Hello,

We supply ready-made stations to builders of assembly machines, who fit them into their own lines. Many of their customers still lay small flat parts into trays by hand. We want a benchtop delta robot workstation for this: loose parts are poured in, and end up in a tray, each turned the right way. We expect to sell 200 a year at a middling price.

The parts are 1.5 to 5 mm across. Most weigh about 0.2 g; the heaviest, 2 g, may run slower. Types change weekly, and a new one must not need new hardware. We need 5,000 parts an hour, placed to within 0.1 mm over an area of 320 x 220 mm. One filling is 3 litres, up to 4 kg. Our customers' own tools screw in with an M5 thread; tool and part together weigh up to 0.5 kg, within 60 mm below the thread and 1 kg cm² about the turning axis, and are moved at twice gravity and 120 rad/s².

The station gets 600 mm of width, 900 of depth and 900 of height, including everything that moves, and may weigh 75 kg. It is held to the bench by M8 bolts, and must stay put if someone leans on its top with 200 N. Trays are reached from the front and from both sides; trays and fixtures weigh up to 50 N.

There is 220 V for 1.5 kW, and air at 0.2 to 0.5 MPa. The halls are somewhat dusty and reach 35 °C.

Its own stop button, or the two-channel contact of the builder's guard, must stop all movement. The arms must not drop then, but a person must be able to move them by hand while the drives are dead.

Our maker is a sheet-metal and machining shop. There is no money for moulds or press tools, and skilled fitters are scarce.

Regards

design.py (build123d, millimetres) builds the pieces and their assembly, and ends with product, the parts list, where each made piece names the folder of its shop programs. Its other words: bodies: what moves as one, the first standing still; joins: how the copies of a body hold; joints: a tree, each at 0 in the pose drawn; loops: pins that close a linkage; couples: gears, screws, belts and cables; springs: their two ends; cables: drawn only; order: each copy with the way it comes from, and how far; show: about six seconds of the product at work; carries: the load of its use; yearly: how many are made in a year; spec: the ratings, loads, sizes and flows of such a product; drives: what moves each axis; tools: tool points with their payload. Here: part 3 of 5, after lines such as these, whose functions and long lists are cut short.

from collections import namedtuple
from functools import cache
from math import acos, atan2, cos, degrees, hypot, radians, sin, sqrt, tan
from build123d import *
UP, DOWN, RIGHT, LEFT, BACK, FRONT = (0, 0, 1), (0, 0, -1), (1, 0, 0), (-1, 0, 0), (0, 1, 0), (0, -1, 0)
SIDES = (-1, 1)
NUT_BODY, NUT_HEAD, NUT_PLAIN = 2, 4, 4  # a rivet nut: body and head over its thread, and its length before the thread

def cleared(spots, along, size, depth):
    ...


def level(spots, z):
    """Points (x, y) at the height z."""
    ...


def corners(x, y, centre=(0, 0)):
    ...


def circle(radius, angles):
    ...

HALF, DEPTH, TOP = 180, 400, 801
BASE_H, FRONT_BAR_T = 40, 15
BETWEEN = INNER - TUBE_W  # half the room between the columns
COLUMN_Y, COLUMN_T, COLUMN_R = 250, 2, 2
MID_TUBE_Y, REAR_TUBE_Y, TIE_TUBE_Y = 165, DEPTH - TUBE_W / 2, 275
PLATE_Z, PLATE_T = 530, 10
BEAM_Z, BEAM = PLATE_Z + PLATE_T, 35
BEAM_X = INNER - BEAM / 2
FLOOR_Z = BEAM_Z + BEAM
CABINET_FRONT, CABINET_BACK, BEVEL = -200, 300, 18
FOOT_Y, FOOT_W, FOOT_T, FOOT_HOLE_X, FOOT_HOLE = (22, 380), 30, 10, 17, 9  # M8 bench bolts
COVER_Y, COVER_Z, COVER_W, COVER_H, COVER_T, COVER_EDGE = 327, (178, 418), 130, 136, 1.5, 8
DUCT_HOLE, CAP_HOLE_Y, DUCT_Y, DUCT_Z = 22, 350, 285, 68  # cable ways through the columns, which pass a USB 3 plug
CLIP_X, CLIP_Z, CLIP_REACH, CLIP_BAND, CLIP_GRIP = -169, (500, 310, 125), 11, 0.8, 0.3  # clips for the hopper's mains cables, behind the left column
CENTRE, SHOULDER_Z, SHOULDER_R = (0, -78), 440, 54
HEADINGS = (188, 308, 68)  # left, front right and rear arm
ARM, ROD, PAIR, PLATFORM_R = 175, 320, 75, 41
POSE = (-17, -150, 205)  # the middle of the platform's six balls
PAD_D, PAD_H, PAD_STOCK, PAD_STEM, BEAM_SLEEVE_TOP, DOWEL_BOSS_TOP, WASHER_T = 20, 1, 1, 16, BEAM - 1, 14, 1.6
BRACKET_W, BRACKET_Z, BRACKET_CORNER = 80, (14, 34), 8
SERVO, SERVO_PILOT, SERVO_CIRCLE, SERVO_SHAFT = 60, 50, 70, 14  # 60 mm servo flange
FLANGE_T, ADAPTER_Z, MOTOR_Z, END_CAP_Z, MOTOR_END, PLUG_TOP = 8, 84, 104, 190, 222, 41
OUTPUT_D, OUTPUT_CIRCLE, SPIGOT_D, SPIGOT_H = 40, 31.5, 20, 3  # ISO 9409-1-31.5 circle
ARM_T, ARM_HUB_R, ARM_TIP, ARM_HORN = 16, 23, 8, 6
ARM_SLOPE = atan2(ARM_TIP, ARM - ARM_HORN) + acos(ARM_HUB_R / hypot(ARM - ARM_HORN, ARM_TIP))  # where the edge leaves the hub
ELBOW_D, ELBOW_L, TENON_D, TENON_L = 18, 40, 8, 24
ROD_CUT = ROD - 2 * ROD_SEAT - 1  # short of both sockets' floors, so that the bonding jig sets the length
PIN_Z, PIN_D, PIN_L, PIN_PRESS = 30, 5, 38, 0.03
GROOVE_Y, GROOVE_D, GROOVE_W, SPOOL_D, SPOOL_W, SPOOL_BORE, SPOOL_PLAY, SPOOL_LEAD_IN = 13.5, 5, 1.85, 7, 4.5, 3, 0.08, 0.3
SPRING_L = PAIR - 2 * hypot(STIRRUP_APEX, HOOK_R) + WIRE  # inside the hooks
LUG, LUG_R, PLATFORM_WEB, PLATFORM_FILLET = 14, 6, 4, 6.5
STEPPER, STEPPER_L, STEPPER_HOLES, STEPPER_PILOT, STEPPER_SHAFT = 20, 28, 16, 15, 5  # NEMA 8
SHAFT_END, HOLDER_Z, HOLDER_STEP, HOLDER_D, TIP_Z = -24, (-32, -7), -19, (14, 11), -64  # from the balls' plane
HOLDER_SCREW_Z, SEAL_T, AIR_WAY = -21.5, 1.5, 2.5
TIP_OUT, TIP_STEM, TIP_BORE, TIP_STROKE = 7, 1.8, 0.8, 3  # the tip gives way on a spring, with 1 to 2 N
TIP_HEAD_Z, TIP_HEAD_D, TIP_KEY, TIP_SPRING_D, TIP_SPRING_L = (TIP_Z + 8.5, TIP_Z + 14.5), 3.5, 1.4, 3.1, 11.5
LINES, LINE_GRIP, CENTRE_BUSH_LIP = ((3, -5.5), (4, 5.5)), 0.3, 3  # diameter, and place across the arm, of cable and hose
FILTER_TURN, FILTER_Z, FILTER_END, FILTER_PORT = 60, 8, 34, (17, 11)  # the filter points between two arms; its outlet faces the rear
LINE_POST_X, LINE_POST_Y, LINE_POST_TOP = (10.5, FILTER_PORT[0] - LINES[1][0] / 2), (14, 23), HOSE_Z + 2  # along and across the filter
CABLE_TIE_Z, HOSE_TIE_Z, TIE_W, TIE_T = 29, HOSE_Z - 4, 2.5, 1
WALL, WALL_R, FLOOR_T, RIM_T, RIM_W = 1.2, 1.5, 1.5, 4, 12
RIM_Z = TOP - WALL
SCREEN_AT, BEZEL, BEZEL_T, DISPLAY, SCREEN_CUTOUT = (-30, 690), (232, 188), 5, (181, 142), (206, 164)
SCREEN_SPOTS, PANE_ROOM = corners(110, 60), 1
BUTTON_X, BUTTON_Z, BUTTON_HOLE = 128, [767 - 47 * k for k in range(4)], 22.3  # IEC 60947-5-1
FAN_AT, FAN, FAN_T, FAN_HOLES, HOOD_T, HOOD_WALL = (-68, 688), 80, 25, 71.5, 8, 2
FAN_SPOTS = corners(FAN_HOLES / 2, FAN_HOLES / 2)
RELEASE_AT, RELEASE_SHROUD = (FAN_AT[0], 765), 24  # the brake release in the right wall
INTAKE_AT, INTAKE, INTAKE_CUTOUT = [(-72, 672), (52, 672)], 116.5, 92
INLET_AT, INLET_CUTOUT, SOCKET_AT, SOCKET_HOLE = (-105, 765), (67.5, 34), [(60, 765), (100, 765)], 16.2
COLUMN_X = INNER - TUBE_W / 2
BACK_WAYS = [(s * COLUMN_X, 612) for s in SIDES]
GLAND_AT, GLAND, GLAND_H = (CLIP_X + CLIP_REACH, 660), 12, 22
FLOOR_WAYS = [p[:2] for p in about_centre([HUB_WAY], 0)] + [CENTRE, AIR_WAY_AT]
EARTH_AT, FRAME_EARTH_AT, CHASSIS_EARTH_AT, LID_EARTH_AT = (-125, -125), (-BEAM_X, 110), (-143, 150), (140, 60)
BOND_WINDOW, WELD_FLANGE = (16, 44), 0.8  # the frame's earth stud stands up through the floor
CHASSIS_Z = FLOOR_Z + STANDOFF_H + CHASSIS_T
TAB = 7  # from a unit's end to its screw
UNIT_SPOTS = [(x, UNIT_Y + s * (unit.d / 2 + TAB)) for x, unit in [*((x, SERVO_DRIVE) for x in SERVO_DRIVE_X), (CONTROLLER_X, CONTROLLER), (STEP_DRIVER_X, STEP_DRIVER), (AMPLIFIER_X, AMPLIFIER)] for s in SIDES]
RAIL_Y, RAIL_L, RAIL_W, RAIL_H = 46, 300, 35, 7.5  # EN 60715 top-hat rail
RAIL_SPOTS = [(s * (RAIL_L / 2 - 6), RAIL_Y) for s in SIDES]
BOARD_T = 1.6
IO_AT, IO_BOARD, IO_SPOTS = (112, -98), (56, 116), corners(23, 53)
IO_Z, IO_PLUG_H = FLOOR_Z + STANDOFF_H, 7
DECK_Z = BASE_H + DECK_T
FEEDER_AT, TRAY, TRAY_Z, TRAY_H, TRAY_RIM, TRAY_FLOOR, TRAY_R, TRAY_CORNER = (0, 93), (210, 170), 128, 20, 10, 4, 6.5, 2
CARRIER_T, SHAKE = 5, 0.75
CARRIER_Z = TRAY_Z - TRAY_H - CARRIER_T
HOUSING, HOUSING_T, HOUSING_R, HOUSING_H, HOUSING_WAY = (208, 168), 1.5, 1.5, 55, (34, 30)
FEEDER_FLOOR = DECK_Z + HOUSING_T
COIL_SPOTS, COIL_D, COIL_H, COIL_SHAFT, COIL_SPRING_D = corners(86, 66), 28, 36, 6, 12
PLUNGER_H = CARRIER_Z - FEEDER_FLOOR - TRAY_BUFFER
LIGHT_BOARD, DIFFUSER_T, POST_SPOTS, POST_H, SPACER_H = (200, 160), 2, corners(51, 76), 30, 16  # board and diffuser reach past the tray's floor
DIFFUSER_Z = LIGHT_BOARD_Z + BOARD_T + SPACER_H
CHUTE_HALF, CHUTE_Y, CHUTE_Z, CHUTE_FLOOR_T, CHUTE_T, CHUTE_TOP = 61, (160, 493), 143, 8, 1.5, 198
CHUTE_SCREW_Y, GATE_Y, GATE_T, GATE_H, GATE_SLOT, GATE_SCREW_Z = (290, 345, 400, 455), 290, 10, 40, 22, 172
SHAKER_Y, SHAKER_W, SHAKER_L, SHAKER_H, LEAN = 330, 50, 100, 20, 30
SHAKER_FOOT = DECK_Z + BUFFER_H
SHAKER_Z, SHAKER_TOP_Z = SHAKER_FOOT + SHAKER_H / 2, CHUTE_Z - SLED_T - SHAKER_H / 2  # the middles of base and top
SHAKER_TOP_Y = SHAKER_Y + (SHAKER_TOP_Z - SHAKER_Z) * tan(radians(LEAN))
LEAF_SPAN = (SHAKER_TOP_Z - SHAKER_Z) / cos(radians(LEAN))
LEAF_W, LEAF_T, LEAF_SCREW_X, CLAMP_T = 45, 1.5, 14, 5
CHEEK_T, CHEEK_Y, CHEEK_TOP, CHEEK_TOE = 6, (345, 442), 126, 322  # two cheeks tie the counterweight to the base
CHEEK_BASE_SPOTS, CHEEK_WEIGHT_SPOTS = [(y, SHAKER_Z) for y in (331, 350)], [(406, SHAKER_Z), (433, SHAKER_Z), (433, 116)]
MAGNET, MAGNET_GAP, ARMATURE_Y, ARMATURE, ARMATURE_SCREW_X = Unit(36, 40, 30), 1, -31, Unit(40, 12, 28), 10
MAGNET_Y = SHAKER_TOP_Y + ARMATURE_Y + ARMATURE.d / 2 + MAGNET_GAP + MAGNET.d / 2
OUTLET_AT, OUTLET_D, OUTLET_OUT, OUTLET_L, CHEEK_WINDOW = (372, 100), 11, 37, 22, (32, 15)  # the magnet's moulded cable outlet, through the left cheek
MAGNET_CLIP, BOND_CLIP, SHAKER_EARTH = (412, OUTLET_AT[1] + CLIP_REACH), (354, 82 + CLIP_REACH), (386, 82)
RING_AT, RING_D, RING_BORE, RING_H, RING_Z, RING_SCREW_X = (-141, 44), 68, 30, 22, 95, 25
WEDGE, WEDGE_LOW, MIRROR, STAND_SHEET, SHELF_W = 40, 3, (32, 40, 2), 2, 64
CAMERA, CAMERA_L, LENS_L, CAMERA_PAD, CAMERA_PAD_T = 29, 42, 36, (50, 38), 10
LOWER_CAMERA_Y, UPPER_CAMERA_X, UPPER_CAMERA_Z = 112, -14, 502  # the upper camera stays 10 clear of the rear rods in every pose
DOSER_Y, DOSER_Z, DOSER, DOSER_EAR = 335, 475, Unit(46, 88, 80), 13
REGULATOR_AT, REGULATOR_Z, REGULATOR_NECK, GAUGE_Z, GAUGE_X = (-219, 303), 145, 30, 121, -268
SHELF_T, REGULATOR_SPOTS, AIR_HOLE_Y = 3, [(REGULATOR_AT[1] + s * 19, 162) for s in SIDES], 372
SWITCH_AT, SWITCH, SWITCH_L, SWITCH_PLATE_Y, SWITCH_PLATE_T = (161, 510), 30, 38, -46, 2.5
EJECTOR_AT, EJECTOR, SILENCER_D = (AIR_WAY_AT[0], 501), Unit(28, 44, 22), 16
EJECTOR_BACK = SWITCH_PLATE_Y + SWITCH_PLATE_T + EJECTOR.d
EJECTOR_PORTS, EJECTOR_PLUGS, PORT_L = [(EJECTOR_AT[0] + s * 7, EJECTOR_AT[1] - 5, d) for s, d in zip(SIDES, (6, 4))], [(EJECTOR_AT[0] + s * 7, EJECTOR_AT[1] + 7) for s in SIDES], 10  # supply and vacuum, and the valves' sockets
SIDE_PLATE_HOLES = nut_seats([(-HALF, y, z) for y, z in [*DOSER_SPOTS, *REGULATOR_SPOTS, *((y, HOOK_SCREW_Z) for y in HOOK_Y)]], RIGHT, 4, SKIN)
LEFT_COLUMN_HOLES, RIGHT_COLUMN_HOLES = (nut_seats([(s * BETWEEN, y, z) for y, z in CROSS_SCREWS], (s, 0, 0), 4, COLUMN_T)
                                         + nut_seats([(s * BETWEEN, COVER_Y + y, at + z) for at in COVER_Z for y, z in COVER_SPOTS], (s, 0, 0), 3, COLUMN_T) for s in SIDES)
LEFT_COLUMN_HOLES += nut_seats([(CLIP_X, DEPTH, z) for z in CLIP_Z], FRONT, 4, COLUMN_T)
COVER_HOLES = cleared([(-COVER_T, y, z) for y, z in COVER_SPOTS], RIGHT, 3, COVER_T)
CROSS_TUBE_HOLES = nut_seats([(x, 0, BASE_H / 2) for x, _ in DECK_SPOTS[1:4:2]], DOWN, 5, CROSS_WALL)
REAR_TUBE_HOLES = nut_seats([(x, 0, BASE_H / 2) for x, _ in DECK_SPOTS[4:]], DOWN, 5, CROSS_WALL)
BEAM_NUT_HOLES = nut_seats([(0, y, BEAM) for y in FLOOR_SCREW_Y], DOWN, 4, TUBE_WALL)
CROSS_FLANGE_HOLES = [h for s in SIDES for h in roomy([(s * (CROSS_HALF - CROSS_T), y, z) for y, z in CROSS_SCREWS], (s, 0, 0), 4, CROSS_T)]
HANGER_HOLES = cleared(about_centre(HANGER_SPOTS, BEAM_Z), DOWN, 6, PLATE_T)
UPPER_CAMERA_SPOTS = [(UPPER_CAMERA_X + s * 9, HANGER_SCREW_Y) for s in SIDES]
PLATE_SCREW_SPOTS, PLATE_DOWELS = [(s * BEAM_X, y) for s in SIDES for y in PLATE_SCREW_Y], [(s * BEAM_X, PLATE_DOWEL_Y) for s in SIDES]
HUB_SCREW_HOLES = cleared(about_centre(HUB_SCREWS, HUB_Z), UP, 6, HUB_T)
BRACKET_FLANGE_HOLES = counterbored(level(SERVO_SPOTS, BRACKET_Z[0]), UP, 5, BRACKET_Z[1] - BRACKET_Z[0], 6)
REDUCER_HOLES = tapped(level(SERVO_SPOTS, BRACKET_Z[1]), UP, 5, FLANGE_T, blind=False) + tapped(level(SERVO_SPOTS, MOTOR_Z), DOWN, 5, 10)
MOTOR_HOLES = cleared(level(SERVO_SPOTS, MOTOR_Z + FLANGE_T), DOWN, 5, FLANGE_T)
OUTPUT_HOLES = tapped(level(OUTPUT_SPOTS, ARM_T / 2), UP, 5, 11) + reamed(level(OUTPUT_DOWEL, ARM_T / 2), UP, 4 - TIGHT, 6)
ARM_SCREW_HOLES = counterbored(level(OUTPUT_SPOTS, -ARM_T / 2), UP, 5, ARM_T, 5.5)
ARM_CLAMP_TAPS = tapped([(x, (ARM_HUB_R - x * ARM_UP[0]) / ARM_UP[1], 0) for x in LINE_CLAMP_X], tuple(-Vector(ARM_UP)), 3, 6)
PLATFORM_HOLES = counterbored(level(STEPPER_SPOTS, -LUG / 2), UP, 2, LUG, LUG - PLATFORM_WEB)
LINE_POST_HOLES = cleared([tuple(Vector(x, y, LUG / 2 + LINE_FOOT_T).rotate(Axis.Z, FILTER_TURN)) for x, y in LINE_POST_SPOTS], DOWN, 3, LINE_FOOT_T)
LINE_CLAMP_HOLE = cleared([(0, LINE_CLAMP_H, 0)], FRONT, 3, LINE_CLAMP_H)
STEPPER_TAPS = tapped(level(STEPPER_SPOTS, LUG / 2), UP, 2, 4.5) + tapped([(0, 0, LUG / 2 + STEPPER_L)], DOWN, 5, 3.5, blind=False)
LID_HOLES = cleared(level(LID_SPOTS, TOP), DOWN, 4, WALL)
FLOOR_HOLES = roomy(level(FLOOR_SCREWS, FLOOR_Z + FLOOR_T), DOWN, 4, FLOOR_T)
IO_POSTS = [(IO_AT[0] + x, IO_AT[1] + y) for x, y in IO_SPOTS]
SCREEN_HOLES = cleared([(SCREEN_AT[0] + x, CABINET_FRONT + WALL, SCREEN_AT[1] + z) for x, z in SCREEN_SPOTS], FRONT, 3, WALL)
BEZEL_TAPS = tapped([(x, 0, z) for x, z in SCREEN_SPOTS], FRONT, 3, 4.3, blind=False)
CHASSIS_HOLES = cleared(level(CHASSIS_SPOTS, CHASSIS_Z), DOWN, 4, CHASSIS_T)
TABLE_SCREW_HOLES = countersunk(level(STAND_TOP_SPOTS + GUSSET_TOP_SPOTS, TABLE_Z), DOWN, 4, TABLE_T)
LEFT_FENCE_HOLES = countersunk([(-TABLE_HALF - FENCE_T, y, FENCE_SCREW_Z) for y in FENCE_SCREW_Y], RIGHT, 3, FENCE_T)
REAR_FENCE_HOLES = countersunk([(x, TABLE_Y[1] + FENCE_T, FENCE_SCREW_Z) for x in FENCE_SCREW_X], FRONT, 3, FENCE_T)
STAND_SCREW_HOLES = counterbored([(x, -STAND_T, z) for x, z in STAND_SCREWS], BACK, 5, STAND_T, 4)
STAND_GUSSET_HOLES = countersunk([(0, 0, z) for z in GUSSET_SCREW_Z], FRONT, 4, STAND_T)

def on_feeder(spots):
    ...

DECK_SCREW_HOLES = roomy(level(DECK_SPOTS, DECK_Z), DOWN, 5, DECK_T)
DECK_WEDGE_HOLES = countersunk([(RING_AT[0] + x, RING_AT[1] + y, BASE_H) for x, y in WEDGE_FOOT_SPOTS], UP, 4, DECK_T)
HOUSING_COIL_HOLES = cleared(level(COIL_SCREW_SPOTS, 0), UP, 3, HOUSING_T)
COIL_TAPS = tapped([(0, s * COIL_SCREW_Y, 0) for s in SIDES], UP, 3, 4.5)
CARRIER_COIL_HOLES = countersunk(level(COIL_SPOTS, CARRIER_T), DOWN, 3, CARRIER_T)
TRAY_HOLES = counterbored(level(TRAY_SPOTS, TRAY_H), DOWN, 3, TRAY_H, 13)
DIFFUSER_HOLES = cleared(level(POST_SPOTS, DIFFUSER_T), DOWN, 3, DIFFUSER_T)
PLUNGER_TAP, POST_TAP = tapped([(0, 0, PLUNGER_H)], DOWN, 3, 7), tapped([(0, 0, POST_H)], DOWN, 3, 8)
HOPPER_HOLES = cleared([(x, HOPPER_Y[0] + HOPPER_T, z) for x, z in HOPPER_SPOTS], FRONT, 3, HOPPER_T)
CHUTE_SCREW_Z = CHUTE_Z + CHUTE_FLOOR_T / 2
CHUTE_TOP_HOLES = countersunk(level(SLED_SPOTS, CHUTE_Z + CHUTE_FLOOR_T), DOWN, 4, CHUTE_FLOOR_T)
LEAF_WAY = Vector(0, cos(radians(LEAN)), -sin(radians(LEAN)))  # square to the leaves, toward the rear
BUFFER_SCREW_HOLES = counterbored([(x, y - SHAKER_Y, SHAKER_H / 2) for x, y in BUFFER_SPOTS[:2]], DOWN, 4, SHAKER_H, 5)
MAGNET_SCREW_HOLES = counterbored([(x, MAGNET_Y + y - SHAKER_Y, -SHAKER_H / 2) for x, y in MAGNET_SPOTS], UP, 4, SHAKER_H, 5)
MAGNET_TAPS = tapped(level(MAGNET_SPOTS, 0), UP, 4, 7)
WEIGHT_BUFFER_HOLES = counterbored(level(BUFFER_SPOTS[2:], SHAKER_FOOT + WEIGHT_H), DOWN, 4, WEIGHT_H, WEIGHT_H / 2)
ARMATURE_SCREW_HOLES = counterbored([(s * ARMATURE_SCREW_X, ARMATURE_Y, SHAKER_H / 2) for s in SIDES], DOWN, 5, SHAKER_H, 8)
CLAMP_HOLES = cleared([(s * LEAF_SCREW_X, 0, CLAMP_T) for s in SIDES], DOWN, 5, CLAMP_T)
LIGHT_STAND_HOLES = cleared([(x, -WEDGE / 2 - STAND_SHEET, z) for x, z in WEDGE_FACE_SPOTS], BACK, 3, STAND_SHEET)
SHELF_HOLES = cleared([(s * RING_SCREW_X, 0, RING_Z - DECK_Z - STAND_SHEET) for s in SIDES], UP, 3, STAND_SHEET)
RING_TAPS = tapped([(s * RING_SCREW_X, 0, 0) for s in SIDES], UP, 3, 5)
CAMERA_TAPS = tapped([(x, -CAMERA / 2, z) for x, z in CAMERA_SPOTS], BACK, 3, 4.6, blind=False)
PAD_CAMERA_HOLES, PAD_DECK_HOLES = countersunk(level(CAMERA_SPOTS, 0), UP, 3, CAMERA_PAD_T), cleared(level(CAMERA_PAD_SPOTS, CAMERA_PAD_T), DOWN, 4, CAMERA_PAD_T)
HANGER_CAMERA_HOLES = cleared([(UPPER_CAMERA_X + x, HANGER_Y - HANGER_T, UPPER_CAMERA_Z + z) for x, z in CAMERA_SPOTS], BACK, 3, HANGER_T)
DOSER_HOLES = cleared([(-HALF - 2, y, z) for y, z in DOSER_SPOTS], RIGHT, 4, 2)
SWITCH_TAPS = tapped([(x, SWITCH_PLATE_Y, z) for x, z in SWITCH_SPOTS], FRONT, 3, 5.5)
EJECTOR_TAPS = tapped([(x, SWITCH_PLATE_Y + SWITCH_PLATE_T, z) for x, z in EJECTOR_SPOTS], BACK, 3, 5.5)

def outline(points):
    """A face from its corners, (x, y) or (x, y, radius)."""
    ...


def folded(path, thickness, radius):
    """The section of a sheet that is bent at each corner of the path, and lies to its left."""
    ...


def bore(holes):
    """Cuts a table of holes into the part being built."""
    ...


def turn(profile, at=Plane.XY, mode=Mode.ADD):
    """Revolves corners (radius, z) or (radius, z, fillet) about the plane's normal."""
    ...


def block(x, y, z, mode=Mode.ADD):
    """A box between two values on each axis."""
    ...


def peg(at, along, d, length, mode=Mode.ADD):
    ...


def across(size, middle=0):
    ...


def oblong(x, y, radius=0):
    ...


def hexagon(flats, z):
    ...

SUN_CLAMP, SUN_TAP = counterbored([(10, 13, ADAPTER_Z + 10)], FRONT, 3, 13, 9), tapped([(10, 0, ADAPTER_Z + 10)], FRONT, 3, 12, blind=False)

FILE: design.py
def make_reducer_housing():
    front = BRACKET_Z[1]
    with BuildPart() as part:
        for low, high in ((front, front + FLANGE_T), (ADAPTER_Z, MOTOR_Z)):
            with BuildSketch(Plane.XY.offset(low)) as square:
                Rectangle(SERVO, SERVO)
                chamfer(square.vertices(), 2)
            extrude(amount=high - low)
        turn([(0, front - 6), (SERVO_PILOT / 2 - 0.5, front - 6), (SERVO_PILOT / 2 - 0.01, front - 5.5), (SERVO_PILOT / 2 - 0.01, front), (29.5, front), (29.5, ADAPTER_Z), (0, ADAPTER_Z)])
        turn([(0, front - 6), (21, front - 6), (21, 55), (24, 55), (24, 77), (16, 77), (16, MOTOR_Z - 4), (SERVO_PILOT / 2, MOTOR_Z - 4), (SERVO_PILOT / 2, MOTOR_Z), (0, MOTOR_Z)], mode=Mode.SUBTRACT)
        peg((10, SERVO / 2, ADAPTER_Z + 10), FRONT, 7, SERVO / 2, Mode.SUBTRACT)  # the key's way to the clamp screw
        for y, z, d in ((12, MOTOR_Z - 6, 4), (0, ADAPTER_Z - 9, 6)):  # screw plugs in the adapter and the barrel
            turn([(d / 2, 0), (d / 2 + 0.5, 0), (d / 2 + 0.5, 1.5), (d / 2, 1.5)], Plane((SERVO / 2, y, z), z_dir=LEFT), Mode.SUBTRACT)
            peg((SERVO / 2, y, z), LEFT, d / 2, 2.5, Mode.SUBTRACT)
        bore(REDUCER_HOLES)
    return part.part


def make_reducer_output():  # one of the two stages, without teeth
    """Output flange, journal and planet carrier."""
    face, spigot = ARM_T / 2, SPIGOT_D / 2 - 0.01
    with BuildPart() as part:
        turn([(0, face - SPIGOT_H), (spigot - 0.5, face - SPIGOT_H), (spigot, face - SPIGOT_H + 0.5), (spigot, face), (OUTPUT_D / 2, face), (OUTPUT_D / 2, 27), (15, 27), (15, 55), (17.5, 55), (17.5, 56), (22, 56), (22, 61), (0, 61)])
        for x, y in circle(14, (0, 120, 240)):
            peg((x, y, 61), UP, 19, 14)
        bore(OUTPUT_HOLES)
    return part.part


def make_reducer_input():
    """Sun wheel and the hub that clamps the motor's shaft."""
    with BuildPart() as part:
        turn([(0, 62), (4, 62), (4, 76), (13, 76), (13, 99), (SERVO_SHAFT / 2, 99), (SERVO_SHAFT / 2, 78), (0, 78)])
        block((0, 14), across(1.2), (82, 99), Mode.SUBTRACT)
        bore(SUN_CLAMP + SUN_TAP)
    return part.part


def make_output_seal():
    """A lip seal 30 x 42 x 5; the lip is drawn as it is moulded."""
    with BuildPart() as part:
        turn([(21, 28), (21, 33), (19.5, 33), (19.5, 29.5), (16.8, 29.5), (16.2, 33), (15.2, 33), (14.3, 31.5), (15.6, 28)])
    return part.part


def ball_bearing(outer, inner, width):  # both rings and the row of balls as one solid
    low, high = inner / 2 + (outer - inner) * 0.16, outer / 2 - (outer - inner) * 0.16
    with BuildPart() as part:
        turn([(inner / 2 + 0.02, 0), (low, 0), (low, 0.8), (high, 0.8), (high, 0), (outer / 2, 0), (outer / 2, width), (high, width), (high, width - 0.8), (low, width - 0.8), (low, width), (inner / 2 + 0.02, width)])
    return part.part


def flutes(width):
    """A straight way to each flange screw, along the whole motor."""
    for angle in range(45, 360, 90):
        slot = Rot(0, 0, angle) * oblong((SERVO_CIRCLE / 2 - width / 2, SERVO), across(width), width / 2)
        add(Solid.extrude(Pos(0, 0, MOTOR_Z + FLANGE_T) * slot, (0, 0, MOTOR_END)), mode=Mode.SUBTRACT)


def make_servo_housing():
    with BuildPart() as part:
        for low, high, corner in ((MOTOR_Z, MOTOR_Z + FLANGE_T, 2), (MOTOR_Z + FLANGE_T, END_CAP_Z, 6)):
            with BuildSketch(Plane.XY.offset(low)) as square:
                Rectangle(SERVO, SERVO)
                chamfer(square.vertices(), corner)
            extrude(amount=high - low)
        flutes(11)
        peg((0, 0, MOTOR_Z), DOWN, SERVO_PILOT - 0.02, 3)
        turn([(0, MOTOR_Z - 3), (8, MOTOR_Z - 3), (8, 106), (16, 106), (16, 117), (26, 117), (26, 162), (13, 162), (13, 172), (25, 172), (25, END_CAP_Z), (0, END_CAP_Z)], mode=Mode.SUBTRACT)
        bore(MOTOR_HOLES)
    return part.part


def make_servo_end_cap():
    """Covers the encoder, and carries the sockets for power, brake and encoder."""
    w, c = SERVO / 2, 8
    with BuildPart() as part:
        with BuildSketch(Plane.XY.offset(END_CAP_Z)):
            add(outline([(c - w, -w), (w - c, -w), (w, c - w), (w, w - 12), (17, w), (14, PLUG_TOP), (-14, PLUG_TOP), (-17, w), (-w, w - 12), (-w, c - w)]))
        extrude(amount=MOTOR_END - END_CAP_Z)
        peg((0, 0, END_CAP_Z), UP, 48, MOTOR_END - END_CAP_Z - 3, Mode.SUBTRACT)
        flutes(9.5)
        for x, y in corners(26, 14):
            peg((x, y, MOTOR_END), DOWN, 4, 1.5, Mode.SUBTRACT)
    return part.part


def make_servo_rotor():
    with BuildPart() as part:
        turn([(0, 79), (SERVO_SHAFT / 2, 79), (SERVO_SHAFT / 2, 104), (7.5, 104), (7.5, 116), (9, 116), (9, 120), (14.5, 120), (14.5, 159), (6.5, 159), (6.5, 163), (5, 163), (5, 190), (4, 190), (4, 206), (0, 206)])
    return part.part


def make_servo_encoder():
    with BuildPart() as part:
        turn([(4.1, END_CAP_Z), (24, END_CAP_Z), (24, END_CAP_Z + 2), (18, END_CAP_Z + 2), (18, 212), (0, 212), (0, 207), (4.1, 207)])
    return part.part


# ================================================================ bought: nozzle axis, from the plane of the platform's balls
STEPPER_BEARING_Z, STEPPER_STACK = (7, 25), (11, 25)


def make_nozzle_motor():
    low, high = LUG / 2, LUG / 2 + STEPPER_L
    with BuildPart() as part:
        for size, bottom, top in ((STEPPER + 4, low, low + 4), (STEPPER, low + 4, high)):
            with BuildSketch(Plane.XY.offset(bottom)) as square:
                Rectangle(size, size)
                chamfer(square.vertices(), 1.2)
            extrude(amount=top - bottom)
        peg((0, 0, low), DOWN, STEPPER_PILOT - 0.04, 1.5)
        shaft = STEPPER_SHAFT / 2 + 0.03
        (front, rear), (start, end) = STEPPER_BEARING_Z, STEPPER_STACK
        turn([(0, low - 1.5), (shaft, low - 1.5), (shaft, front), (5.5, front), (5.5, start), (9, start), (9, end), (5.5, end), (5.5, rear + 4), (shaft, rear + 4), (shaft, high - 3.5), (0, high - 3.5)], mode=Mode.SUBTRACT)
        bore(STEPPER_TAPS)
    return part.part


def make_nozzle_shaft():
    (start, end), high, shaft = STEPPER_STACK, LUG / 2 + STEPPER_L, STEPPER_SHAFT / 2 - 0.01
    with BuildPart() as part:
        turn([(AIR_WAY / 2, SHAFT_END), (shaft, SHAFT_END), (shaft, start), (3.4, start), (5, start + 1), (5, end - 1), (3.4, end), (shaft, end), (shaft, high - 3.7), (AIR_WAY / 2, high - 3.7)])
        block((shaft - 0.5, shaft), across(STEPPER_SHAFT), across(4, HOLDER_SCREW_Z), Mode.SUBTRACT)
    return part.part


def make_nozzle():
    """The sleeve, in which the tip slides on a flat."""
    seat, mouth, stem, (low, high) = HOLDER_Z[0] - SEAL_T, TIP_Z + TIP_OUT, TIP_STEM / 2 + 0.02, TIP_HEAD_Z
    guide, room, stop = TIP_HEAD_D / 2 + 0.03, TIP_SPRING_D / 2 + 0.05, high + TIP_STROKE
    with BuildPart() as part:
        turn([(AIR_WAY / 2, seat + 6.5), (2.5, seat + 6.5), (2.5, seat), (5.5, seat), (5.5, seat - 5), (2.75, seat - 6), (2.75, mouth), (stem, mouth), (stem, low), (guide, low), (guide, stop), (room, stop),
              (room, high + TIP_SPRING_L), (AIR_WAY / 2, high + TIP_SPRING_L)])
        block((TIP_KEY + 0.03, guide + 0.1), across(2.2), (low, high - 1))
    return part.part


def make_nozzle_tip():
    low, high = TIP_HEAD_Z
    with BuildPart() as part:
        turn([(TIP_BORE / 2, TIP_Z), (0.75, TIP_Z), (TIP_STEM / 2, TIP_Z + TIP_OUT - TIP_STROKE), (TIP_STEM / 2, low), (TIP_HEAD_D / 2, low), (TIP_HEAD_D / 2, high), (1, high), (TIP_BORE / 2, high - 1)])
        block((TIP_KEY, TIP_HEAD_D), across(TIP_HEAD_D), (low, high - 0.9), Mode.SUBTRACT)
    return part.part


def make_air_elbow():
    """Stands on z = 0; the tube goes in along x."""
    with BuildPart() as part:
        hexagon(8, (0, 14))
        peg((0, 0, 14), UP, 5, 2.5)
        peg((0, 0, 0), DOWN, 5, 3)
        peg((0, 0, FILTER_Z), RIGHT, 8, 9)
        peg((0, 0, FILTER_Z), RIGHT, 4, 14)
        peg((0, 0, -3), UP, AIR_WAY, 12.5, Mode.SUBTRACT)
        peg((0, 0, FILTER_Z), RIGHT, AIR_WAY, 14, Mode.SUBTRACT)
    return part.part


def make_line_filter():  # drawn without its element, which lies in the closed end
    (x, reach), hose = FILTER_PORT, LINES[1][0]
    with BuildPart() as part:
        peg((x, 0, FILTER_Z), BACK, 2 * hose, reach)
        turn([(0, 9), (4.5, 9), (4.5, 11), (6, 12), (6, FILTER_END - 3), (4.5, FILTER_END), (0, FILTER_END)], Plane((0, 0, FILTER_Z), z_dir=RIGHT))
        peg((9, 0, FILTER_Z), RIGHT, hose, FILTER_END - 12, Mode.SUBTRACT)
        peg((x, 0, FILTER_Z), BACK, AIR_WAY, reach, Mode.SUBTRACT)
        peg((x, reach, FILTER_Z), FRONT, hose, reach - 4, Mode.SUBTRACT)
    return part.part


# ================================================================ bought: on and in the cabinet
def make_touch_panel():
    """The front wall's outer face is y = 0."""
    with BuildPart() as part:
        with BuildSketch(Plane.XZ):
            RectangleRounded(*BEZEL, 6)
        extrude(amount=BEZEL_T)
        block(across(SCREEN_CUTOUT[0] - 3), (0, 36), across(SCREEN_CUTOUT[1] - 3))
        block(across(DISPLAY[0] + 2 * PANE_ROOM), (-BEZEL_T, 2 - BEZEL_T), across(DISPLAY[1] + 2 * PANE_ROOM), Mode.SUBTRACT)
        for x in (-30, 30):
            block(across(18, x), (36, 42), across(10, 50))
        bore(BEZEL_TAPS)
    return part.part


def make_display():
    with BuildPart() as part:
        block(across(DISPLAY[0]), (0.3 - BEZEL_T, 2 - BEZEL_T), across(DISPLAY[1]))
    return part.part


def make_button_body(rim=18):
    """The panel's face is z = 0; contacts are inside the barrel, and their socket at its end."""
    with BuildPart() as part:
        turn([(0, -42), (9, -42), (9, -22), (11, -22), (11, 0), (15, 0), (15, 4), (13.5, 5), (13.5, rim, 0.8), (11.5, rim), (11.5, 14), (0, 14)])
    return part.part


def make_button_cap():
    with BuildPart() as part:
        turn([(0, 14), (11.5, 14), (11.5, 20, 1.2), (0, 20)])
    return part.part


def make_mushroom():
    with BuildPart() as part:
        turn([(0, 14), (11.5, 14), (11.5, 18), (14, 18), (14, 26), (19, 28), (19, 39, 4), (8, 41.5, 20), (0, 41.5)])
    return part.part


def make_fan():
    with BuildPart() as part:
        with BuildSketch():
            RectangleRounded(FAN, FAN, 4)
        extrude(amount=4)
        with BuildSketch():
            Circle(FAN / 2 - 0.5)
        extrude(amount=FAN_T)
        peg((0, 0, 0), UP, FAN - 4, FAN_T, Mode.SUBTRACT)
        peg((0, 0, 1), UP, 30, FAN_T - 1)
        for size in ((FAN - 2, 3), (3, FAN - 2)):
            block(across(size[0]), across(size[1]), (FAN_T - 2, FAN_T))
        for angle in range(0, 360, 72):
            add(Rot(0, 0, angle) * Pos(24, 0, 11) * Rot(35, 0, 0) * Solid.make_box(24, 20, 1, Plane((-12, -10, -0.5))))
        bore(cleared(level(FAN_SPOTS, 0), UP, 3, 4))
    return part.part


PLUG_H, PLUG_PITCH = 8, 24


def plug_spots(unit):
    """A unit's plugs stand in a row on its top."""
    count = int(unit.d // PLUG_PITCH)
    return [PLUG_PITCH * (k - (count - 1) / 2) for k in range(count)]


def panel_unit(unit):
    """A drive or controller that lies on its back, with a screw tab at each end and cooling fins that run along one side, with the air."""
    with BuildPart() as part:
        block(across(unit.w), across(unit.d), (0, unit.h))
        block(across(unit.w - 8), across(unit.d + 4 * TAB - 2), (0, 2))
        for z in range(10, unit.h - 12, 10):
            block((-unit.w / 2, 6 - unit.w / 2), across(unit.d), across(6, z), Mode.SUBTRACT)
        for y in plug_spots(unit):
            block(across(18), across(14, y), (unit.h, unit.h + PLUG_H))
        bore(cleared([(0, s * (unit.d / 2 + TAB), 2) for s in SIDES], DOWN, 4, 2))
    return part.part


def rail_unit(unit):
    """A device that clips on the rail, with a row of terminals at each end."""
    with BuildPart() as part:
        block(across(unit.w), across(unit.d), (RAIL_H - 3, unit.h))
        block(across(unit.w), across(unit.d - 36), (unit.h, unit.h + PLUG_H))
        block(across(unit.w), across(RAIL_W), (RAIL_H - 1, RAIL_H), Mode.SUBTRACT)
        block(across(unit.w), across(RAIL_W - 1.2), (0, RAIL_H), Mode.SUBTRACT)
    return part.part


def make_rail():
    with BuildPart() as part:
        with BuildSketch(Plane.YZ):
            add(folded([(-RAIL_W / 2, RAIL_H - 1), (-13.5, RAIL_H - 1), (-13.5, 0), (13.5, 0), (13.5, RAIL_H - 1), (RAIL_W / 2, RAIL_H - 1)], 1, 0.5))
        extrude(amount=RAIL_L / 2, both=True)
        bore(cleared([(x, 0, 1) for x, _ in RAIL_SPOTS], DOWN, 4, 1))
    return part.part


def latches(cutout):
    """Two barbs that catch behind the cabinet's back."""
    for s in SIDES:
        root, barb = s * (cutout / 2 - 0.75), s * (cutout / 2 + 0.5)
        add(Solid.extrude(Face(Wire.make_polygon([(-4, -WALL, root), (-4, -WALL, barb), (-4, -9, root)])), (8, 0, 0)))


def make_inlet():
    """The back's outer face is y = 0."""
    with BuildPart() as part:
        block(across(INLET_CUTOUT[0] + 4), (0, 2.5), across(INLET_CUTOUT[1] + 4))
        block(across(INLET_CUTOUT[0] - 0.2), (-24, 0), across(INLET_CUTOUT[1] - 0.2))
        block((-30, 0), (-14, 2.5), across(22), Mode.SUBTRACT)  # IEC 60320 C20
        block((8, 28), (2.5, 5.5), across(24))
        latches(INLET_CUTOUT[1])
    return part.part


def make_intake():  # drawn without its mat, which lies behind the louvres
    """The back's outer face is y = 0."""
    with BuildPart() as part:
        block(across(INTAKE), (0, 5), across(INTAKE))
        block(across(INTAKE_CUTOUT - 0.2), (-10, 0), across(INTAKE_CUTOUT - 0.2))
        block(across(INTAKE_CUTOUT - 4), (-10, 3), across(INTAKE_CUTOUT - 4), Mode.SUBTRACT)
        for k in range(-4, 5):
            block(across(INTAKE_CUTOUT - 4), (3, 5), across(8, 10 * k), Mode.SUBTRACT)
        latches(INTAKE_CUTOUT)
    return part.part


def make_socket():
    with BuildPart() as part:
        turn([(0, -16), (8, -16), (8, 0), (10, 0), (10, 2), (7, 2), (7, 10), (5, 10), (5, 3), (0, 3)])
    return part.part


# ================================================================ bought: feeder, cameras and air
def make_voice_coil():
    with BuildPart() as part:
        turn([(0, 0), (COIL_D / 2, 0), (COIL_D / 2, COIL_H), (COIL_SHAFT / 2 + 0.03, COIL_H), (COIL_SHAFT / 2 + 0.03, 24 + SHAKE), (10.3, 24 + SHAKE), (10.3, 8 - SHAKE), (0, 8 - SHAKE)])
        bore(COIL_TAPS)
    return part.part


def make_plunger():
    with BuildPart() as part:
        turn([(0, 8), (10, 8), (10, 24), (COIL_SHAFT / 2, 24), (COIL_SHAFT / 2, PLUNGER_H), (0, PLUNGER_H)])
        bore(PLUNGER_TAP)
    return part.part


def make_post():
    with BuildPart() as part:
        hexagon(5.5, (0, POST_H))
        peg((0, 0, 0), DOWN, 3, 6)
        bore(POST_TAP)
    return part.part


def buffer(d, height, tap):
    stud = tap[0].d / 2
    with BuildPart() as part:
        turn([(0, -5), (stud, -5), (stud, 0), (d / 2, 0), (d / 2, height), (0, height)])
        bore(tap)
    return part.part


def make_magnet():
    """The coil is potted with the cable's ends, and the cable's earth is fixed to the core inside. The sheath leaves through a moulded elbow and sleeve."""
    y, z = OUTLET_AT[0] - MAGNET_Y, OUTLET_AT[1] - SHAKER_FOOT - SHAKER_H
    with BuildPart() as part:
        block(across(MAGNET.w), across(MAGNET.d), (0, MAGNET.h))
        for s in SIDES:  # between the three poles
            block(across(6, s * 9), (-MAGNET.d / 2, 4 - MAGNET.d / 2), (3, MAGNET.h), Mode.SUBTRACT)
        peg((0, y, z), LEFT, OUTLET_D, OUTLET_OUT + OUTLET_D / 2)
        turn([(0, 0), (OUTLET_D / 2 - 0.5, 0), (OUTLET_D / 2 - 1.5, OUTLET_L), (0, OUTLET_L)], Plane((-OUTLET_OUT, y, z), z_dir=BACK))
        bore(MAGNET_TAPS)
    return part.part


def make_camera():
    """Looks down from its C-mount at z = 0."""
    with BuildPart() as part:
        with BuildSketch():
            RectangleRounded(CAMERA, CAMERA, 1.5)
        extrude(amount=CAMERA_L)
        block(across(14), across(10), (CAMERA_L, CAMERA_L + 6))
        peg((0, 0, 0), UP, 25.4, 4.5, Mode.SUBTRACT)  # C-mount, 1 inch by 32
        bore(CAMERA_TAPS)
    return part.part


def make_lens():
    with BuildPart() as part:
        turn([(0, 4), (12.7, 4), (12.7, 0), (14, 0), (14, -8), (14.5, -8), (14.5, -16), (14, -16), (14, -20), (14.5, -20), (14.5, -LENS_L), (12, -LENS_L), (11, 3 - LENS_L), (0, 2 - LENS_L)])
        for z in (-12, -26):  # thumb screws for iris and focus
            peg((-14, 0, z), LEFT, 4, 7)
    return part.part


def make_mirror():
    with BuildPart() as part:
        Box(*MIRROR, align=(Align.CENTER, Align.CENTER, Align.MIN))
    return part.part


RING_CONE = [(RING_BORE / 2, 9), (RING_D / 2 - 9, RING_H)]


def make_ring_light():
    with BuildPart() as part:
        turn([(RING_BORE / 2, 0), (RING_D / 2, 0), (RING_D / 2, RING_H), *RING_CONE[::-1]])
        bore(RING_TAPS)
    return part.part


def make_ring_lens():
    with BuildPart() as part:
        turn([*RING_CONE, (RING_CONE[1][0] - 1, RING_H), (RING_BORE / 2, 10.3)])
    return part.part


DOSER_FACE = -HALF - DOSER.w


def make_doser():
    y, z = across(DOSER.d, DOSER_Y), across(DOSER.h, DOSER_Z)
    with BuildPart() as part:
        block((DOSER_FACE, -HALF), y, z)
        fillet(part.edges().filter_by(Axis.X), 1.5)
        block((-HALF - 2, -HALF), across(DOSER.d + 6, DOSER_Y), across(DOSER.h + 2 * DOSER_EAR, DOSER_Z))
        with BuildSketch(Plane.YZ.offset(DOSER_FACE + 14)):  # the seam of its lid
            with Locations((DOSER_Y, DOSER_Z)):
                Rectangle(DOSER.d + 2, DOSER.h + 2)
                Rectangle(DOSER.d - 1, DOSER.h - 1, mode=Mode.SUBTRACT)
        extrude(amount=0.6, mode=Mode.SUBTRACT)
        block((DOSER_FACE + 2, DOSER_FACE + 7), across(36, DOSER_Y + 12), (z[0] - 3, z[0]))  # its switch
        bore(DOSER_HOLES)
    return part.part


def make_keypad():
    with BuildPart() as part:
        block((DOSER_FACE - 0.6, DOSER_FACE), across(DOSER.d - 10, DOSER_Y), (DOSER_Z - 24, DOSER_Z + 32))
        for z in (DOSER_Z - 16, DOSER_Z - 6, DOSER_Z + 4):
            peg((DOSER_FACE, DOSER_Y - 24, z), LEFT, 8, 1.2)
        block((DOSER_FACE - 2, DOSER_FACE), (DOSER_Y - 4, DOSER_Y + 32), (DOSER_Z - 21, DOSER_Z - 8))
    return part.part


def make_doser_display():
    with BuildPart() as part:
        block((DOSER_FACE - 1.6, DOSER_FACE - 0.6), (DOSER_Y - 36, DOSER_Y - 2), (DOSER_Z + 11, DOSER_Z + 22))
    return part.part


def make_doser_plug():
    with BuildPart() as part:
        block((DOSER_FACE + 4, DOSER_FACE + 12), across(24, DOSER_Y - 8), (DOSER_Z + DOSER.h / 2, DOSER_Z + DOSER.h / 2 + 5))
    return part.part


DOSER_GLANDS = [(DOSER_FACE + 18, DOSER_Y - 24), (DOSER_FACE + 30, DOSER_Y + 18)]


def make_doser_gland():
    with BuildPart() as part:
        hexagon(15, (-5, 0))
        peg((0, 0, -5), DOWN, 11, 5)
        peg((0, 0, 0), DOWN, 6.5, 10, Mode.SUBTRACT)
    return part.part


def make_doser_socket():
    """For a level sensor."""
    with BuildPart() as part:
        turn([(0, 0), (6, 0), (6, 7, 0.5), (4.5, 7), (4.5, 2), (0, 2)], Plane((-HALF - 10, DOSER_Y - 15, DOSER_Z - DOSER.h / 2), z_dir=DOWN))
    return part.part


def make_regulator():
    """Its axis is z, with the bracket's underside at z = 0; G1/4 ports along y."""
    port = GAUGE_Z - REGULATOR_Z
    with BuildPart() as part:
        turn([(0, -47), (18.5, -47, 1.5), (18.5, 0, 1.5), (REGULATOR_NECK / 2, 0), (REGULATOR_NECK / 2, 12), (13.5, 12), (12.5, 39, 4), (0, 39)])
        peg((0, -20, port), BACK, 20, 40)
    return part.part


def make_bowl():
    with BuildPart() as part:
        turn([(17.5, -47), (17.5, -58), (18, -58), (18, -60), (16.5, -61), (16.5, -91), (17.2, -92), (16.5, -93), (16.5, -99, 4), (5, -104), (0, -104), (0, -102), (4.6, -102), (14.5, -97.5, 6), (14.5, -47)])
    return part.part

def make_filter_element():
    with BuildPart() as part:
        turn([(0, -47), (6, -47), (6, -60), (11, -62), (11, -63), (6.5, -63), (6.5, -88), (0, -88)])
    return part.part


def make_drain():
    with BuildPart() as part:
        hexagon(10, (-109, -104))
        turn([(0, -109), (2, -109), (2, -112), (3, -113), (3, -116), (1.5, -118), (0, -118)])
    return part.part


def gauge_plane():
    return Plane((0, 0, GAUGE_Z - REGULATOR_Z), z_dir=LEFT), REGULATOR_AT[0] - GAUGE_X


def make_gauge():
    plane, face = gauge_plane()
    with BuildPart() as part:
        turn([(0, 25), (20, 25, 2), (20, 36), (20.5, 36), (20.5, face, 1), (18, face), (18, face - 2), (0, face - 2)], plane)
    return part.part


def make_gauge_stem():
    plane, _ = gauge_plane()
    with BuildPart() as part:
        with BuildSketch(plane.offset(18.5)):
            RegularPolygon(6, 6, major_radius=False)
        extrude(amount=6.5)
    return part.part


def make_regulator_nut():
    with BuildPart() as part:
        with BuildSketch(Plane.XY.offset(SHELF_T)):
            Circle(18)
            Circle(REGULATOR_NECK / 2, mode=Mode.SUBTRACT)
            with PolarLocations(18, 6):  # grips
                Rectangle(2, 4)
        extrude(amount=12 - SHELF_T)
    return part.part


def make_gauge_dial():
    plane, face = gauge_plane()
    with BuildPart() as part:
        turn([(0, face - 2), (18, face - 2), (18, face - 1), (0, face - 1)], plane)
    return part.part


def make_air_fitting():
    """A push-in fitting on a port, along z."""
    with BuildPart() as part:
        hexagon(14, (0, 6))
        turn([(0, 6), (6, 6), (6, 16), (4.5, 16), (4.5, 17.5), (6, 17.5), (6, 19), (3.1, 19), (3.1, 8), (0, 8)])
    return part.part


def make_inlet_elbow():
    """A swivel push-in elbow on a port, along z; the shop's hose goes in along x."""
    with BuildPart() as part:
        hexagon(12, (0, 5))
        turn([(0, 5), (5, 5), (5, 16, 1.5), (0, 16)])
        turn([(0, 0), (4, 0), (4, 7), (5.5, 8), (5.5, 21), (4.5, 21), (4.5, 22.5), (5.5, 22.5), (5.5, 24), (3.1, 24), (3.1, 10), (0, 10)], Plane((0, 0, 11), z_dir=RIGHT))
    return part.part


SWITCH_FACE, SWITCH_PORT = SWITCH_PLATE_Y - SWITCH_L, 6


def make_vacuum_switch():
    x, z = SWITCH_AT
    with BuildPart() as part:
        block(across(SWITCH, x), (SWITCH_FACE, SWITCH_PLATE_Y), across(SWITCH - 2, z - 1))
        fillet(part.edges().filter_by(Axis.Y), 1.5)
        for k in range(4):
            block(across(4, x - 9 + 6 * k), (SWITCH_FACE - 0.8, SWITCH_FACE), across(3, z - 11))
        peg((x, SWITCH_PLATE_Y, z), BACK, 12, SWITCH_PORT)
        bore(SWITCH_TAPS)
    return part.part


def switch_window(x, z):
    """A display on the vacuum switch's face, between those places from its middle."""
    with BuildPart() as part:
        block([SWITCH_AT[0] + u for u in x], (SWITCH_FACE - 0.5, SWITCH_FACE), [SWITCH_AT[1] + v for v in z])
    return part.part


def make_ejector():
    (x, z), front = EJECTOR_AT, SWITCH_PLATE_Y + SWITCH_PLATE_T
    with BuildPart() as part:
        block(across(EJECTOR.w, x), (front, front + EJECTOR.d), across(EJECTOR.h, z))
        peg((x, front, z), FRONT, SILENCER_D, 16)
        fillet(part.edges().sort_by(Axis.Y)[0], 3)
        for u, v, hose in EJECTOR_PORTS:  # push-in fittings
            peg((u, EJECTOR_BACK, v), BACK, hose + 4.5, PORT_L)
            peg((u, EJECTOR_BACK + PORT_L, v), FRONT, hose + 0.2, PORT_L - 2, Mode.SUBTRACT)
        for u, v in EJECTOR_PLUGS:
            block(across(8, u), (EJECTOR_BACK, EJECTOR_BACK + PORT_L / 2), across(5, v))
        bore(EJECTOR_TAPS)
    return part.part


# ================================================================ places
def facing(at, z_dir, x_dir=None):
    return Location(Plane(at, x_dir=x_dir, z_dir=z_dir))


def point(place, x=0, y=0, z=0):
    return (place * Pos(x, y, z)).position


def way(place, x=0, y=0, z=0):
    return point(place, x, y, z) - place.position


def square_to(v, axis):
    return (v - axis * v.dot(axis)).normalized()


def seats(holes, *frames):
    """Where a screw's head bears in each of these holes, in each of these frames."""
    return [frame * facing(Vector(h.at) + Vector(h.along) * h.sunk, -Vector(h.along)) for frame in frames or [Location()] for h in holes]


def shoulder_angles(middle):
    """The three arms' angles below level that put the platform there."""
    angles = []
    for heading in HEADINGS:
        x, y, z = (Vector(middle) - Vector(*CENTRE, SHOULDER_Z)).rotate(Axis.Z, -heading) + Vector(PLATFORM_R - SHOULDER_R, 0, 0)
        angles.append(-degrees(atan2(z, x) + acos((x * x + y * y + z * z + ARM**2 - ROD**2) / (2 * ARM * hypot(x, z)))))
    return angles


ANGLES = shoulder_angles(POSE)
DRIVES = [Pos(*CENTRE, SHOULDER_Z) * Rot(0, 0, heading) * Pos(SHOULDER_R, 0, 0) * Rot(90, 0, 0) for heading in HEADINGS]
ARMS = [drive * Rot(0, 0, -angle) for drive, angle in zip(DRIVES, ANGLES)]
ELBOWS = [arm * Pos(ARM, 0, 0) for arm in ARMS]
PLATFORM = Pos(*POSE)
WRISTS = [PLATFORM * Rot(0, 0, heading) * Pos(PLATFORM_R, 0, 0) * Rot(90, 0, 0) for heading in HEADINGS]
STUDS, CUPS, STIRRUPS, RODS = [], [], [], []  # rod by rod, the elbow's end first
for elbow, wrist in zip(ELBOWS, WRISTS):
    for side in SIDES:
        outward = way(elbow, z=side)
        for here, there in ((elbow, wrist), (wrist, elbow)):
            along = (there.position - here.position).normalized()
            STUDS.append(facing(point(here, z=side * ELBOW_L / 2), outward, UP))
            CUPS.append(facing(point(here, z=side * PAIR / 2), along, square_to(-outward, along)))
            STIRRUPS.append(facing(point(CUPS[-1], z=PIN_Z), square_to(along, outward), -outward))
        RODS.append(CUPS[-2] * Pos(0, 0, (ROD - ROD_CUT) / 2))
LINK_ENDS = [(4 * k + end, 4 * k + end + 2) for k in range(3) for end in (0, 1)]  # the two cups that each spring draws together
LINK_SPRINGS = [STIRRUPS[first] * Pos((PAIR - SPRING_L) / 2, 0, 0) * Rot(0, 90, 0) for first, _ in LINK_ENDS]
SPOOLS = [stirrup * facing((0, s * GROOVE_Y, 0), (0, -s, 0)) for stirrup in STIRRUPS for s in SIDES]  # the lead-in toward the pin's shoulder
LINE_POST = PLATFORM * Rot(0, 0, HEADINGS[2] - FILTER_TURN)
AIR_ELBOW = LINE_POST * Pos(0, 0, LUG / 2 + STEPPER_L)
LINE_CLAMPS = [ARMS[2] * Pos(*h.at) * Rot(0, 0, degrees(ARM_SLOPE) - 90) for h in ARM_CLAMP_TAPS]
POST_TIES = [LINE_POST * facing((LINE_POST_X[0], sum(LINE_POST_Y) / 2, CABLE_TIE_Z), UP, BACK), LINE_POST * facing((LINE_POST_X[1], sum(LINE_POST_Y) / 2, (HOSE_TIE_Z + LINE_POST_TOP) / 2), BACK, UP)]

FEET = [Pos(s * HALF, y, 0) * Rot(0, 0, 90 - 90 * s) for s in SIDES for y in FOOT_Y]
BEAMS = [Pos(s * BEAM_X, 0, BEAM_Z) for s in SIDES]
MID_TUBE, REAR_TUBE = (Pos(0, y, BASE_H / 2) for y in (MID_TUBE_Y, REAR_TUBE_Y))
COVERS = [Pos(s * BETWEEN, COVER_Y, z) * Rot(0, 0, 90 - 90 * s) for s in SIDES for z in COVER_Z]
SCREEN = Pos(SCREEN_AT[0], CABINET_FRONT, SCREEN_AT[1])
BUTTONS = [facing((BUTTON_X, CABINET_FRONT, z), FRONT, RIGHT) for z in BUTTON_Z]
RELEASE_BUTTON = facing((HALF, *RELEASE_AT), RIGHT, BACK)
HOODS = [facing((s * HALF, *FAN_AT), (s, 0, 0), BACK) for s in SIDES]
FANS = [facing((s * (HALF - WALL), *FAN_AT), (-s, 0, 0), BACK) for s in SIDES]
SOCKETS = [facing((x, CABINET_BACK, z), BACK) for x, z in SOCKET_AT]
OUTPUT_BOARD = Pos(*IO_AT, IO_Z)
FEEDER = Pos(*FEEDER_AT, 0)
COILS = [Pos(*at, FEEDER_FLOOR) for at in on_feeder(COIL_SPOTS)]
SHAKER_BASE, SHAKER_TOP = Pos(0, SHAKER_Y, SHAKER_Z), Pos(0, SHAKER_TOP_Y, SHAKER_TOP_Z)
LEAVES = [facing((SHAKER_BASE.position + SHAKER_TOP.position) / 2 + Vector(0, s * SHAKER_L / 2, 0), LEAF_WAY * s, RIGHT) for s in SIDES]
LEAF_CLAMPS = [leaf * Rot(0, 0, 90 - 90 * s * side) * Pos(0, LEAF_SPAN / 2, LEAF_T) for leaf, side in zip(LEAVES, (1, -1)) for s in SIDES]  # leaf by leaf, the lower one first
CHEEK_FACE = SHAKER_W / 2 + CHEEK_T
MAIN_EARTH, FRAME_EARTH = facing((*EARTH_AT, FLOOR_Z + FLOOR_T), UP, BACK), facing((*FRAME_EARTH_AT, FLOOR_Z + WELD_FLANGE), UP, BACK)  # a lug points along x
VIBRATOR_EARTH = facing((-CHEEK_FACE, *SHAKER_EARTH), LEFT, FRONT)
CHASSIS_EARTH, LID_EARTH = facing((*CHASSIS_EARTH_AT, CHASSIS_Z), UP, FRONT), facing((*LID_EARTH_AT, RIM_Z), DOWN, FRONT)
EARTHS, ON_LUG = [MAIN_EARTH, VIBRATOR_EARTH, FRAME_EARTH, CHASSIS_EARTH, LID_EARTH], Pos(0, 0, 1.3)
CLIPS = [facing((CLIP_X, DEPTH, z), BACK, RIGHT) for z in CLIP_Z] + [facing((-CHEEK_FACE, *at), LEFT, DOWN) for at in (MAGNET_CLIP, BOND_CLIP)]
BACK_GLAND = facing((GLAND_AT[0], CABINET_BACK, GLAND_AT[1]), BACK)
CAMERA_PAD_AT = Pos(RING_AT[0], LOWER_CAMERA_Y, DECK_Z)
MAGNET_AT = Pos(0, MAGNET_Y, SHAKER_FOOT + SHAKER_H)
WEDGE_AT = Pos(*RING_AT, DECK_Z)
CAMERAS = [facing((UPPER_CAMERA_X, FEEDER_AT[1], UPPER_CAMERA_Z), UP, RIGHT), facing((RING_AT[0], LOWER_CAMERA_Y, DECK_Z + CAMERA_PAD_T + CAMERA / 2), BACK, LEFT)]
REGULATOR = Pos(*REGULATOR_AT, REGULATOR_Z)
AIR_FITTINGS = [facing((REGULATOR_AT[0], REGULATOR_AT[1] + s * 20, GAUGE_Z), (0, s, 0), RIGHT) for s in SIDES]
FLOOR_GROMMETS = [Pos(*at, FLOOR_Z) for at in FLOOR_WAYS] + [facing((FEEDER_AT[0] + HOUSING_WAY[0], FEEDER_AT[1] + HOUSING[1] / 2, DECK_Z + HOUSING_WAY[1]), FRONT)]
COLUMN_GROMMETS = [Pos(s * COLUMN_X, CAP_HOLE_Y, PLATE_Z - COLUMN_T) for s in SIDES] + [facing((s * BETWEEN, DUCT_Y, DUCT_Z), (s, 0, 0)) for s in SIDES]
BACK_GROMMETS = [facing((x, CABINET_BACK, z), FRONT) for x, z in BACK_WAYS]

NUT_WALLS = [("Left side plate-1", Location(), SIDE_PLATE_HOLES), ("Left column-1", Location(), LEFT_COLUMN_HOLES), ("Right column-1", Location(), RIGHT_COLUMN_HOLES),
             ("Cross tube-1", MID_TUBE, CROSS_TUBE_HOLES), ("Rear tube-1", REAR_TUBE, REAR_TUBE_HOLES), *((f"Top beam-{k + 1}", beam, BEAM_NUT_HOLES) for k, beam in enumerate(BEAMS))]
RIVET_NUTS = {size: [(wall, *seats([h], place)) for wall, place, holes in NUT_WALLS for h in holes if h.d == size + NUT_BODY] for size in (3, 4, 5)}

CAP, BUTTON, SUNK, PAN = "ISO4762", "ISO7380", "ISO10642", "ISO7045"
SCREWS = {  # standard, thread, length and places
    "Cover screw": (BUTTON, 3, 10, seats(COVER_HOLES, *COVERS)),
    "Cross plate screw": (BUTTON, 4, 12, seats(CROSS_FLANGE_HOLES)),
    "Plate screw, thread lock": (CAP, 6, 45, [Pos(*at, BEAM_Z + BEAM_SLEEVE_TOP + WASHER_T) for at in PLATE_SCREW_SPOTS]),
    "Hub screw": (CAP, 6, 30, seats(HUB_SCREW_HOLES)),
    "Bracket screw": (CAP, 6, 45, seats(HANGER_HOLES)),
    "Reducer screw, thread lock": (CAP, 5, 20, seats(BRACKET_FLANGE_HOLES, *DRIVES)),
    "Sun clamp screw": (CAP, 3, 12, seats(SUN_CLAMP, *DRIVES)),
    "Motor screw, thread lock": (CAP, 5, 16, seats(MOTOR_HOLES, *DRIVES)),
    "Arm screw, thread lock": (CAP, 5, 20, seats(ARM_SCREW_HOLES, *ARMS)),
    "Stepper screw, thread lock": (CAP, 2, 8, seats(PLATFORM_HOLES, PLATFORM)),
    "Line clamp screw, thread lock": (CAP, 3, 12, seats(LINE_CLAMP_HOLE, *LINE_CLAMPS)),
    "Line post screw, thread lock": (CAP, 3, 8, seats(LINE_POST_HOLES, LINE_POST)),
    "Cabinet screw": (CAP, 4, 12, seats(FLOOR_HOLES)),
    "Lid screw": (CAP, 4, 6, seats(LID_HOLES)),
    "Fan screw": (BUTTON, 3, 10, [fan * Pos(x, y, 4) for fan in FANS for x, y in FAN_SPOTS]),
    "Screen screw": (CAP, 3, 5, seats(SCREEN_HOLES)),
    "Chassis screw": (CAP, 4, 12, seats(CHASSIS_HOLES)),
    "Unit screw, thread lock": (PAN, 4, 6, [Pos(*at, CHASSIS_Z + 2) for at in UNIT_SPOTS]),
    "Rail screw": (PAN, 4, 6, [Pos(*at, CHASSIS_Z + 1) for at in RAIL_SPOTS]),
    "Board screw": (CAP, 3, 6, [Pos(*at, IO_Z + BOARD_T) for at in IO_POSTS]),
    "Table screw": (SUNK, 4, 16, seats(TABLE_SCREW_HOLES)),
    "Fence screw": (SUNK, 3, 8, seats(LEFT_FENCE_HOLES + REAR_FENCE_HOLES)),
    "Gusset screw": (SUNK, 4, 20, seats(STAND_GUSSET_HOLES)),
    "Table bracket screw": (CAP, 5, 16, seats(STAND_SCREW_HOLES)),
    "Deck screw": (CAP, 5, 16, seats(DECK_SCREW_HOLES)),
    "Wedge screw": (SUNK, 4, 12, seats(DECK_WEDGE_HOLES)),
    "Lower camera screw": (SUNK, 3, 14, seats(PAD_CAMERA_HOLES, CAMERA_PAD_AT)),
    "Camera pad screw": (CAP, 4, 16, seats(PAD_DECK_HOLES, CAMERA_PAD_AT)),
    "Upper camera screw": (CAP, 3, 8, seats(HANGER_CAMERA_HOLES)),
    "Hanger screw": (CAP, 4, 16, [facing((*at, PLATE_Z), DOWN) for at in UPPER_CAMERA_SPOTS]),
    "Light stand screw": (CAP, 3, 8, seats(LIGHT_STAND_HOLES, WEDGE_AT)),
    "Ring light screw": (CAP, 3, 6, seats(SHELF_HOLES, WEDGE_AT)),
    "Diffuser screw": (BUTTON, 3, 25, seats(DIFFUSER_HOLES, FEEDER * Pos(0, 0, DIFFUSER_Z))),
    "Carrier screw, thread lock": (SUNK, 3, 8, seats(CARRIER_COIL_HOLES, FEEDER * Pos(0, 0, CARRIER_Z))),
    "Tray screw, thread lock": (CAP, 3, 12, seats(TRAY_HOLES, FEEDER * Pos(0, 0, TRAY_Z - TRAY_H))),
    "Hopper screw": (BUTTON, 3, 5, seats(HOPPER_HOLES)),
    "Chute screw, thread lock": (SUNK, 4, 25, seats(CHUTE_TOP_HOLES)),  # their sockets are filled flush with silicone
    "Chute side screw, thread lock": (CAP, 3, 8, [facing((s * (CHUTE_HALF + CHUTE_T), y, CHUTE_SCREW_Z), (s, 0, 0)) for s in SIDES for y in CHUTE_SCREW_Y]),
    "Gate screw, thread lock": (CAP, 4, 12, [facing((s * (CHUTE_HALF + CHUTE_T), GATE_Y, GATE_SCREW_Z), (s, 0, 0)) for s in SIDES]),
    "Leaf screw, thread lock": (CAP, 5, 16, seats(CLAMP_HOLES, *LEAF_CLAMPS)),
    "Armature screw, thread lock": (CAP, 5, 20, seats(ARMATURE_SCREW_HOLES, SHAKER_TOP)),
    "Cheek screw, thread lock": (CAP, 5, 16, [facing((s * CHEEK_FACE, *at), (s, 0, 0)) for s in SIDES for at in CHEEK_BASE_SPOTS + CHEEK_WEIGHT_SPOTS]),
    "Earth screw, thread lock": (CAP, 4, 8, [VIBRATOR_EARTH * ON_LUG]),
    "Clip screw": (CAP, 4, 12, [clip * Pos(0, 0, 2 * CLIP_BAND) for clip in CLIPS[:3]]),
    "Vibrator clip screw, thread lock": (CAP, 4, 8, [clip * Pos(0, 0, 2 * CLIP_BAND) for clip in CLIPS[3:]]),
    "Coil screw, thread lock": (BUTTON, 3, 5, seats(HOUSING_COIL_HOLES, FEEDER * Pos(0, 0, DECK_Z))),
    "Chassis earth screw": (CAP, 4, 6, [CHASSIS_EARTH * ON_LUG]),
    "Magnet screw, thread lock": (CAP, 4, 20, seats(MAGNET_SCREW_HOLES, SHAKER_BASE)),
    "Buffer screw, thread lock": (CAP, 4, 20, seats(BUFFER_SCREW_HOLES, SHAKER_BASE)),
    "Counterweight screw, thread lock": (CAP, 4, 40, seats(WEIGHT_BUFFER_HOLES)),
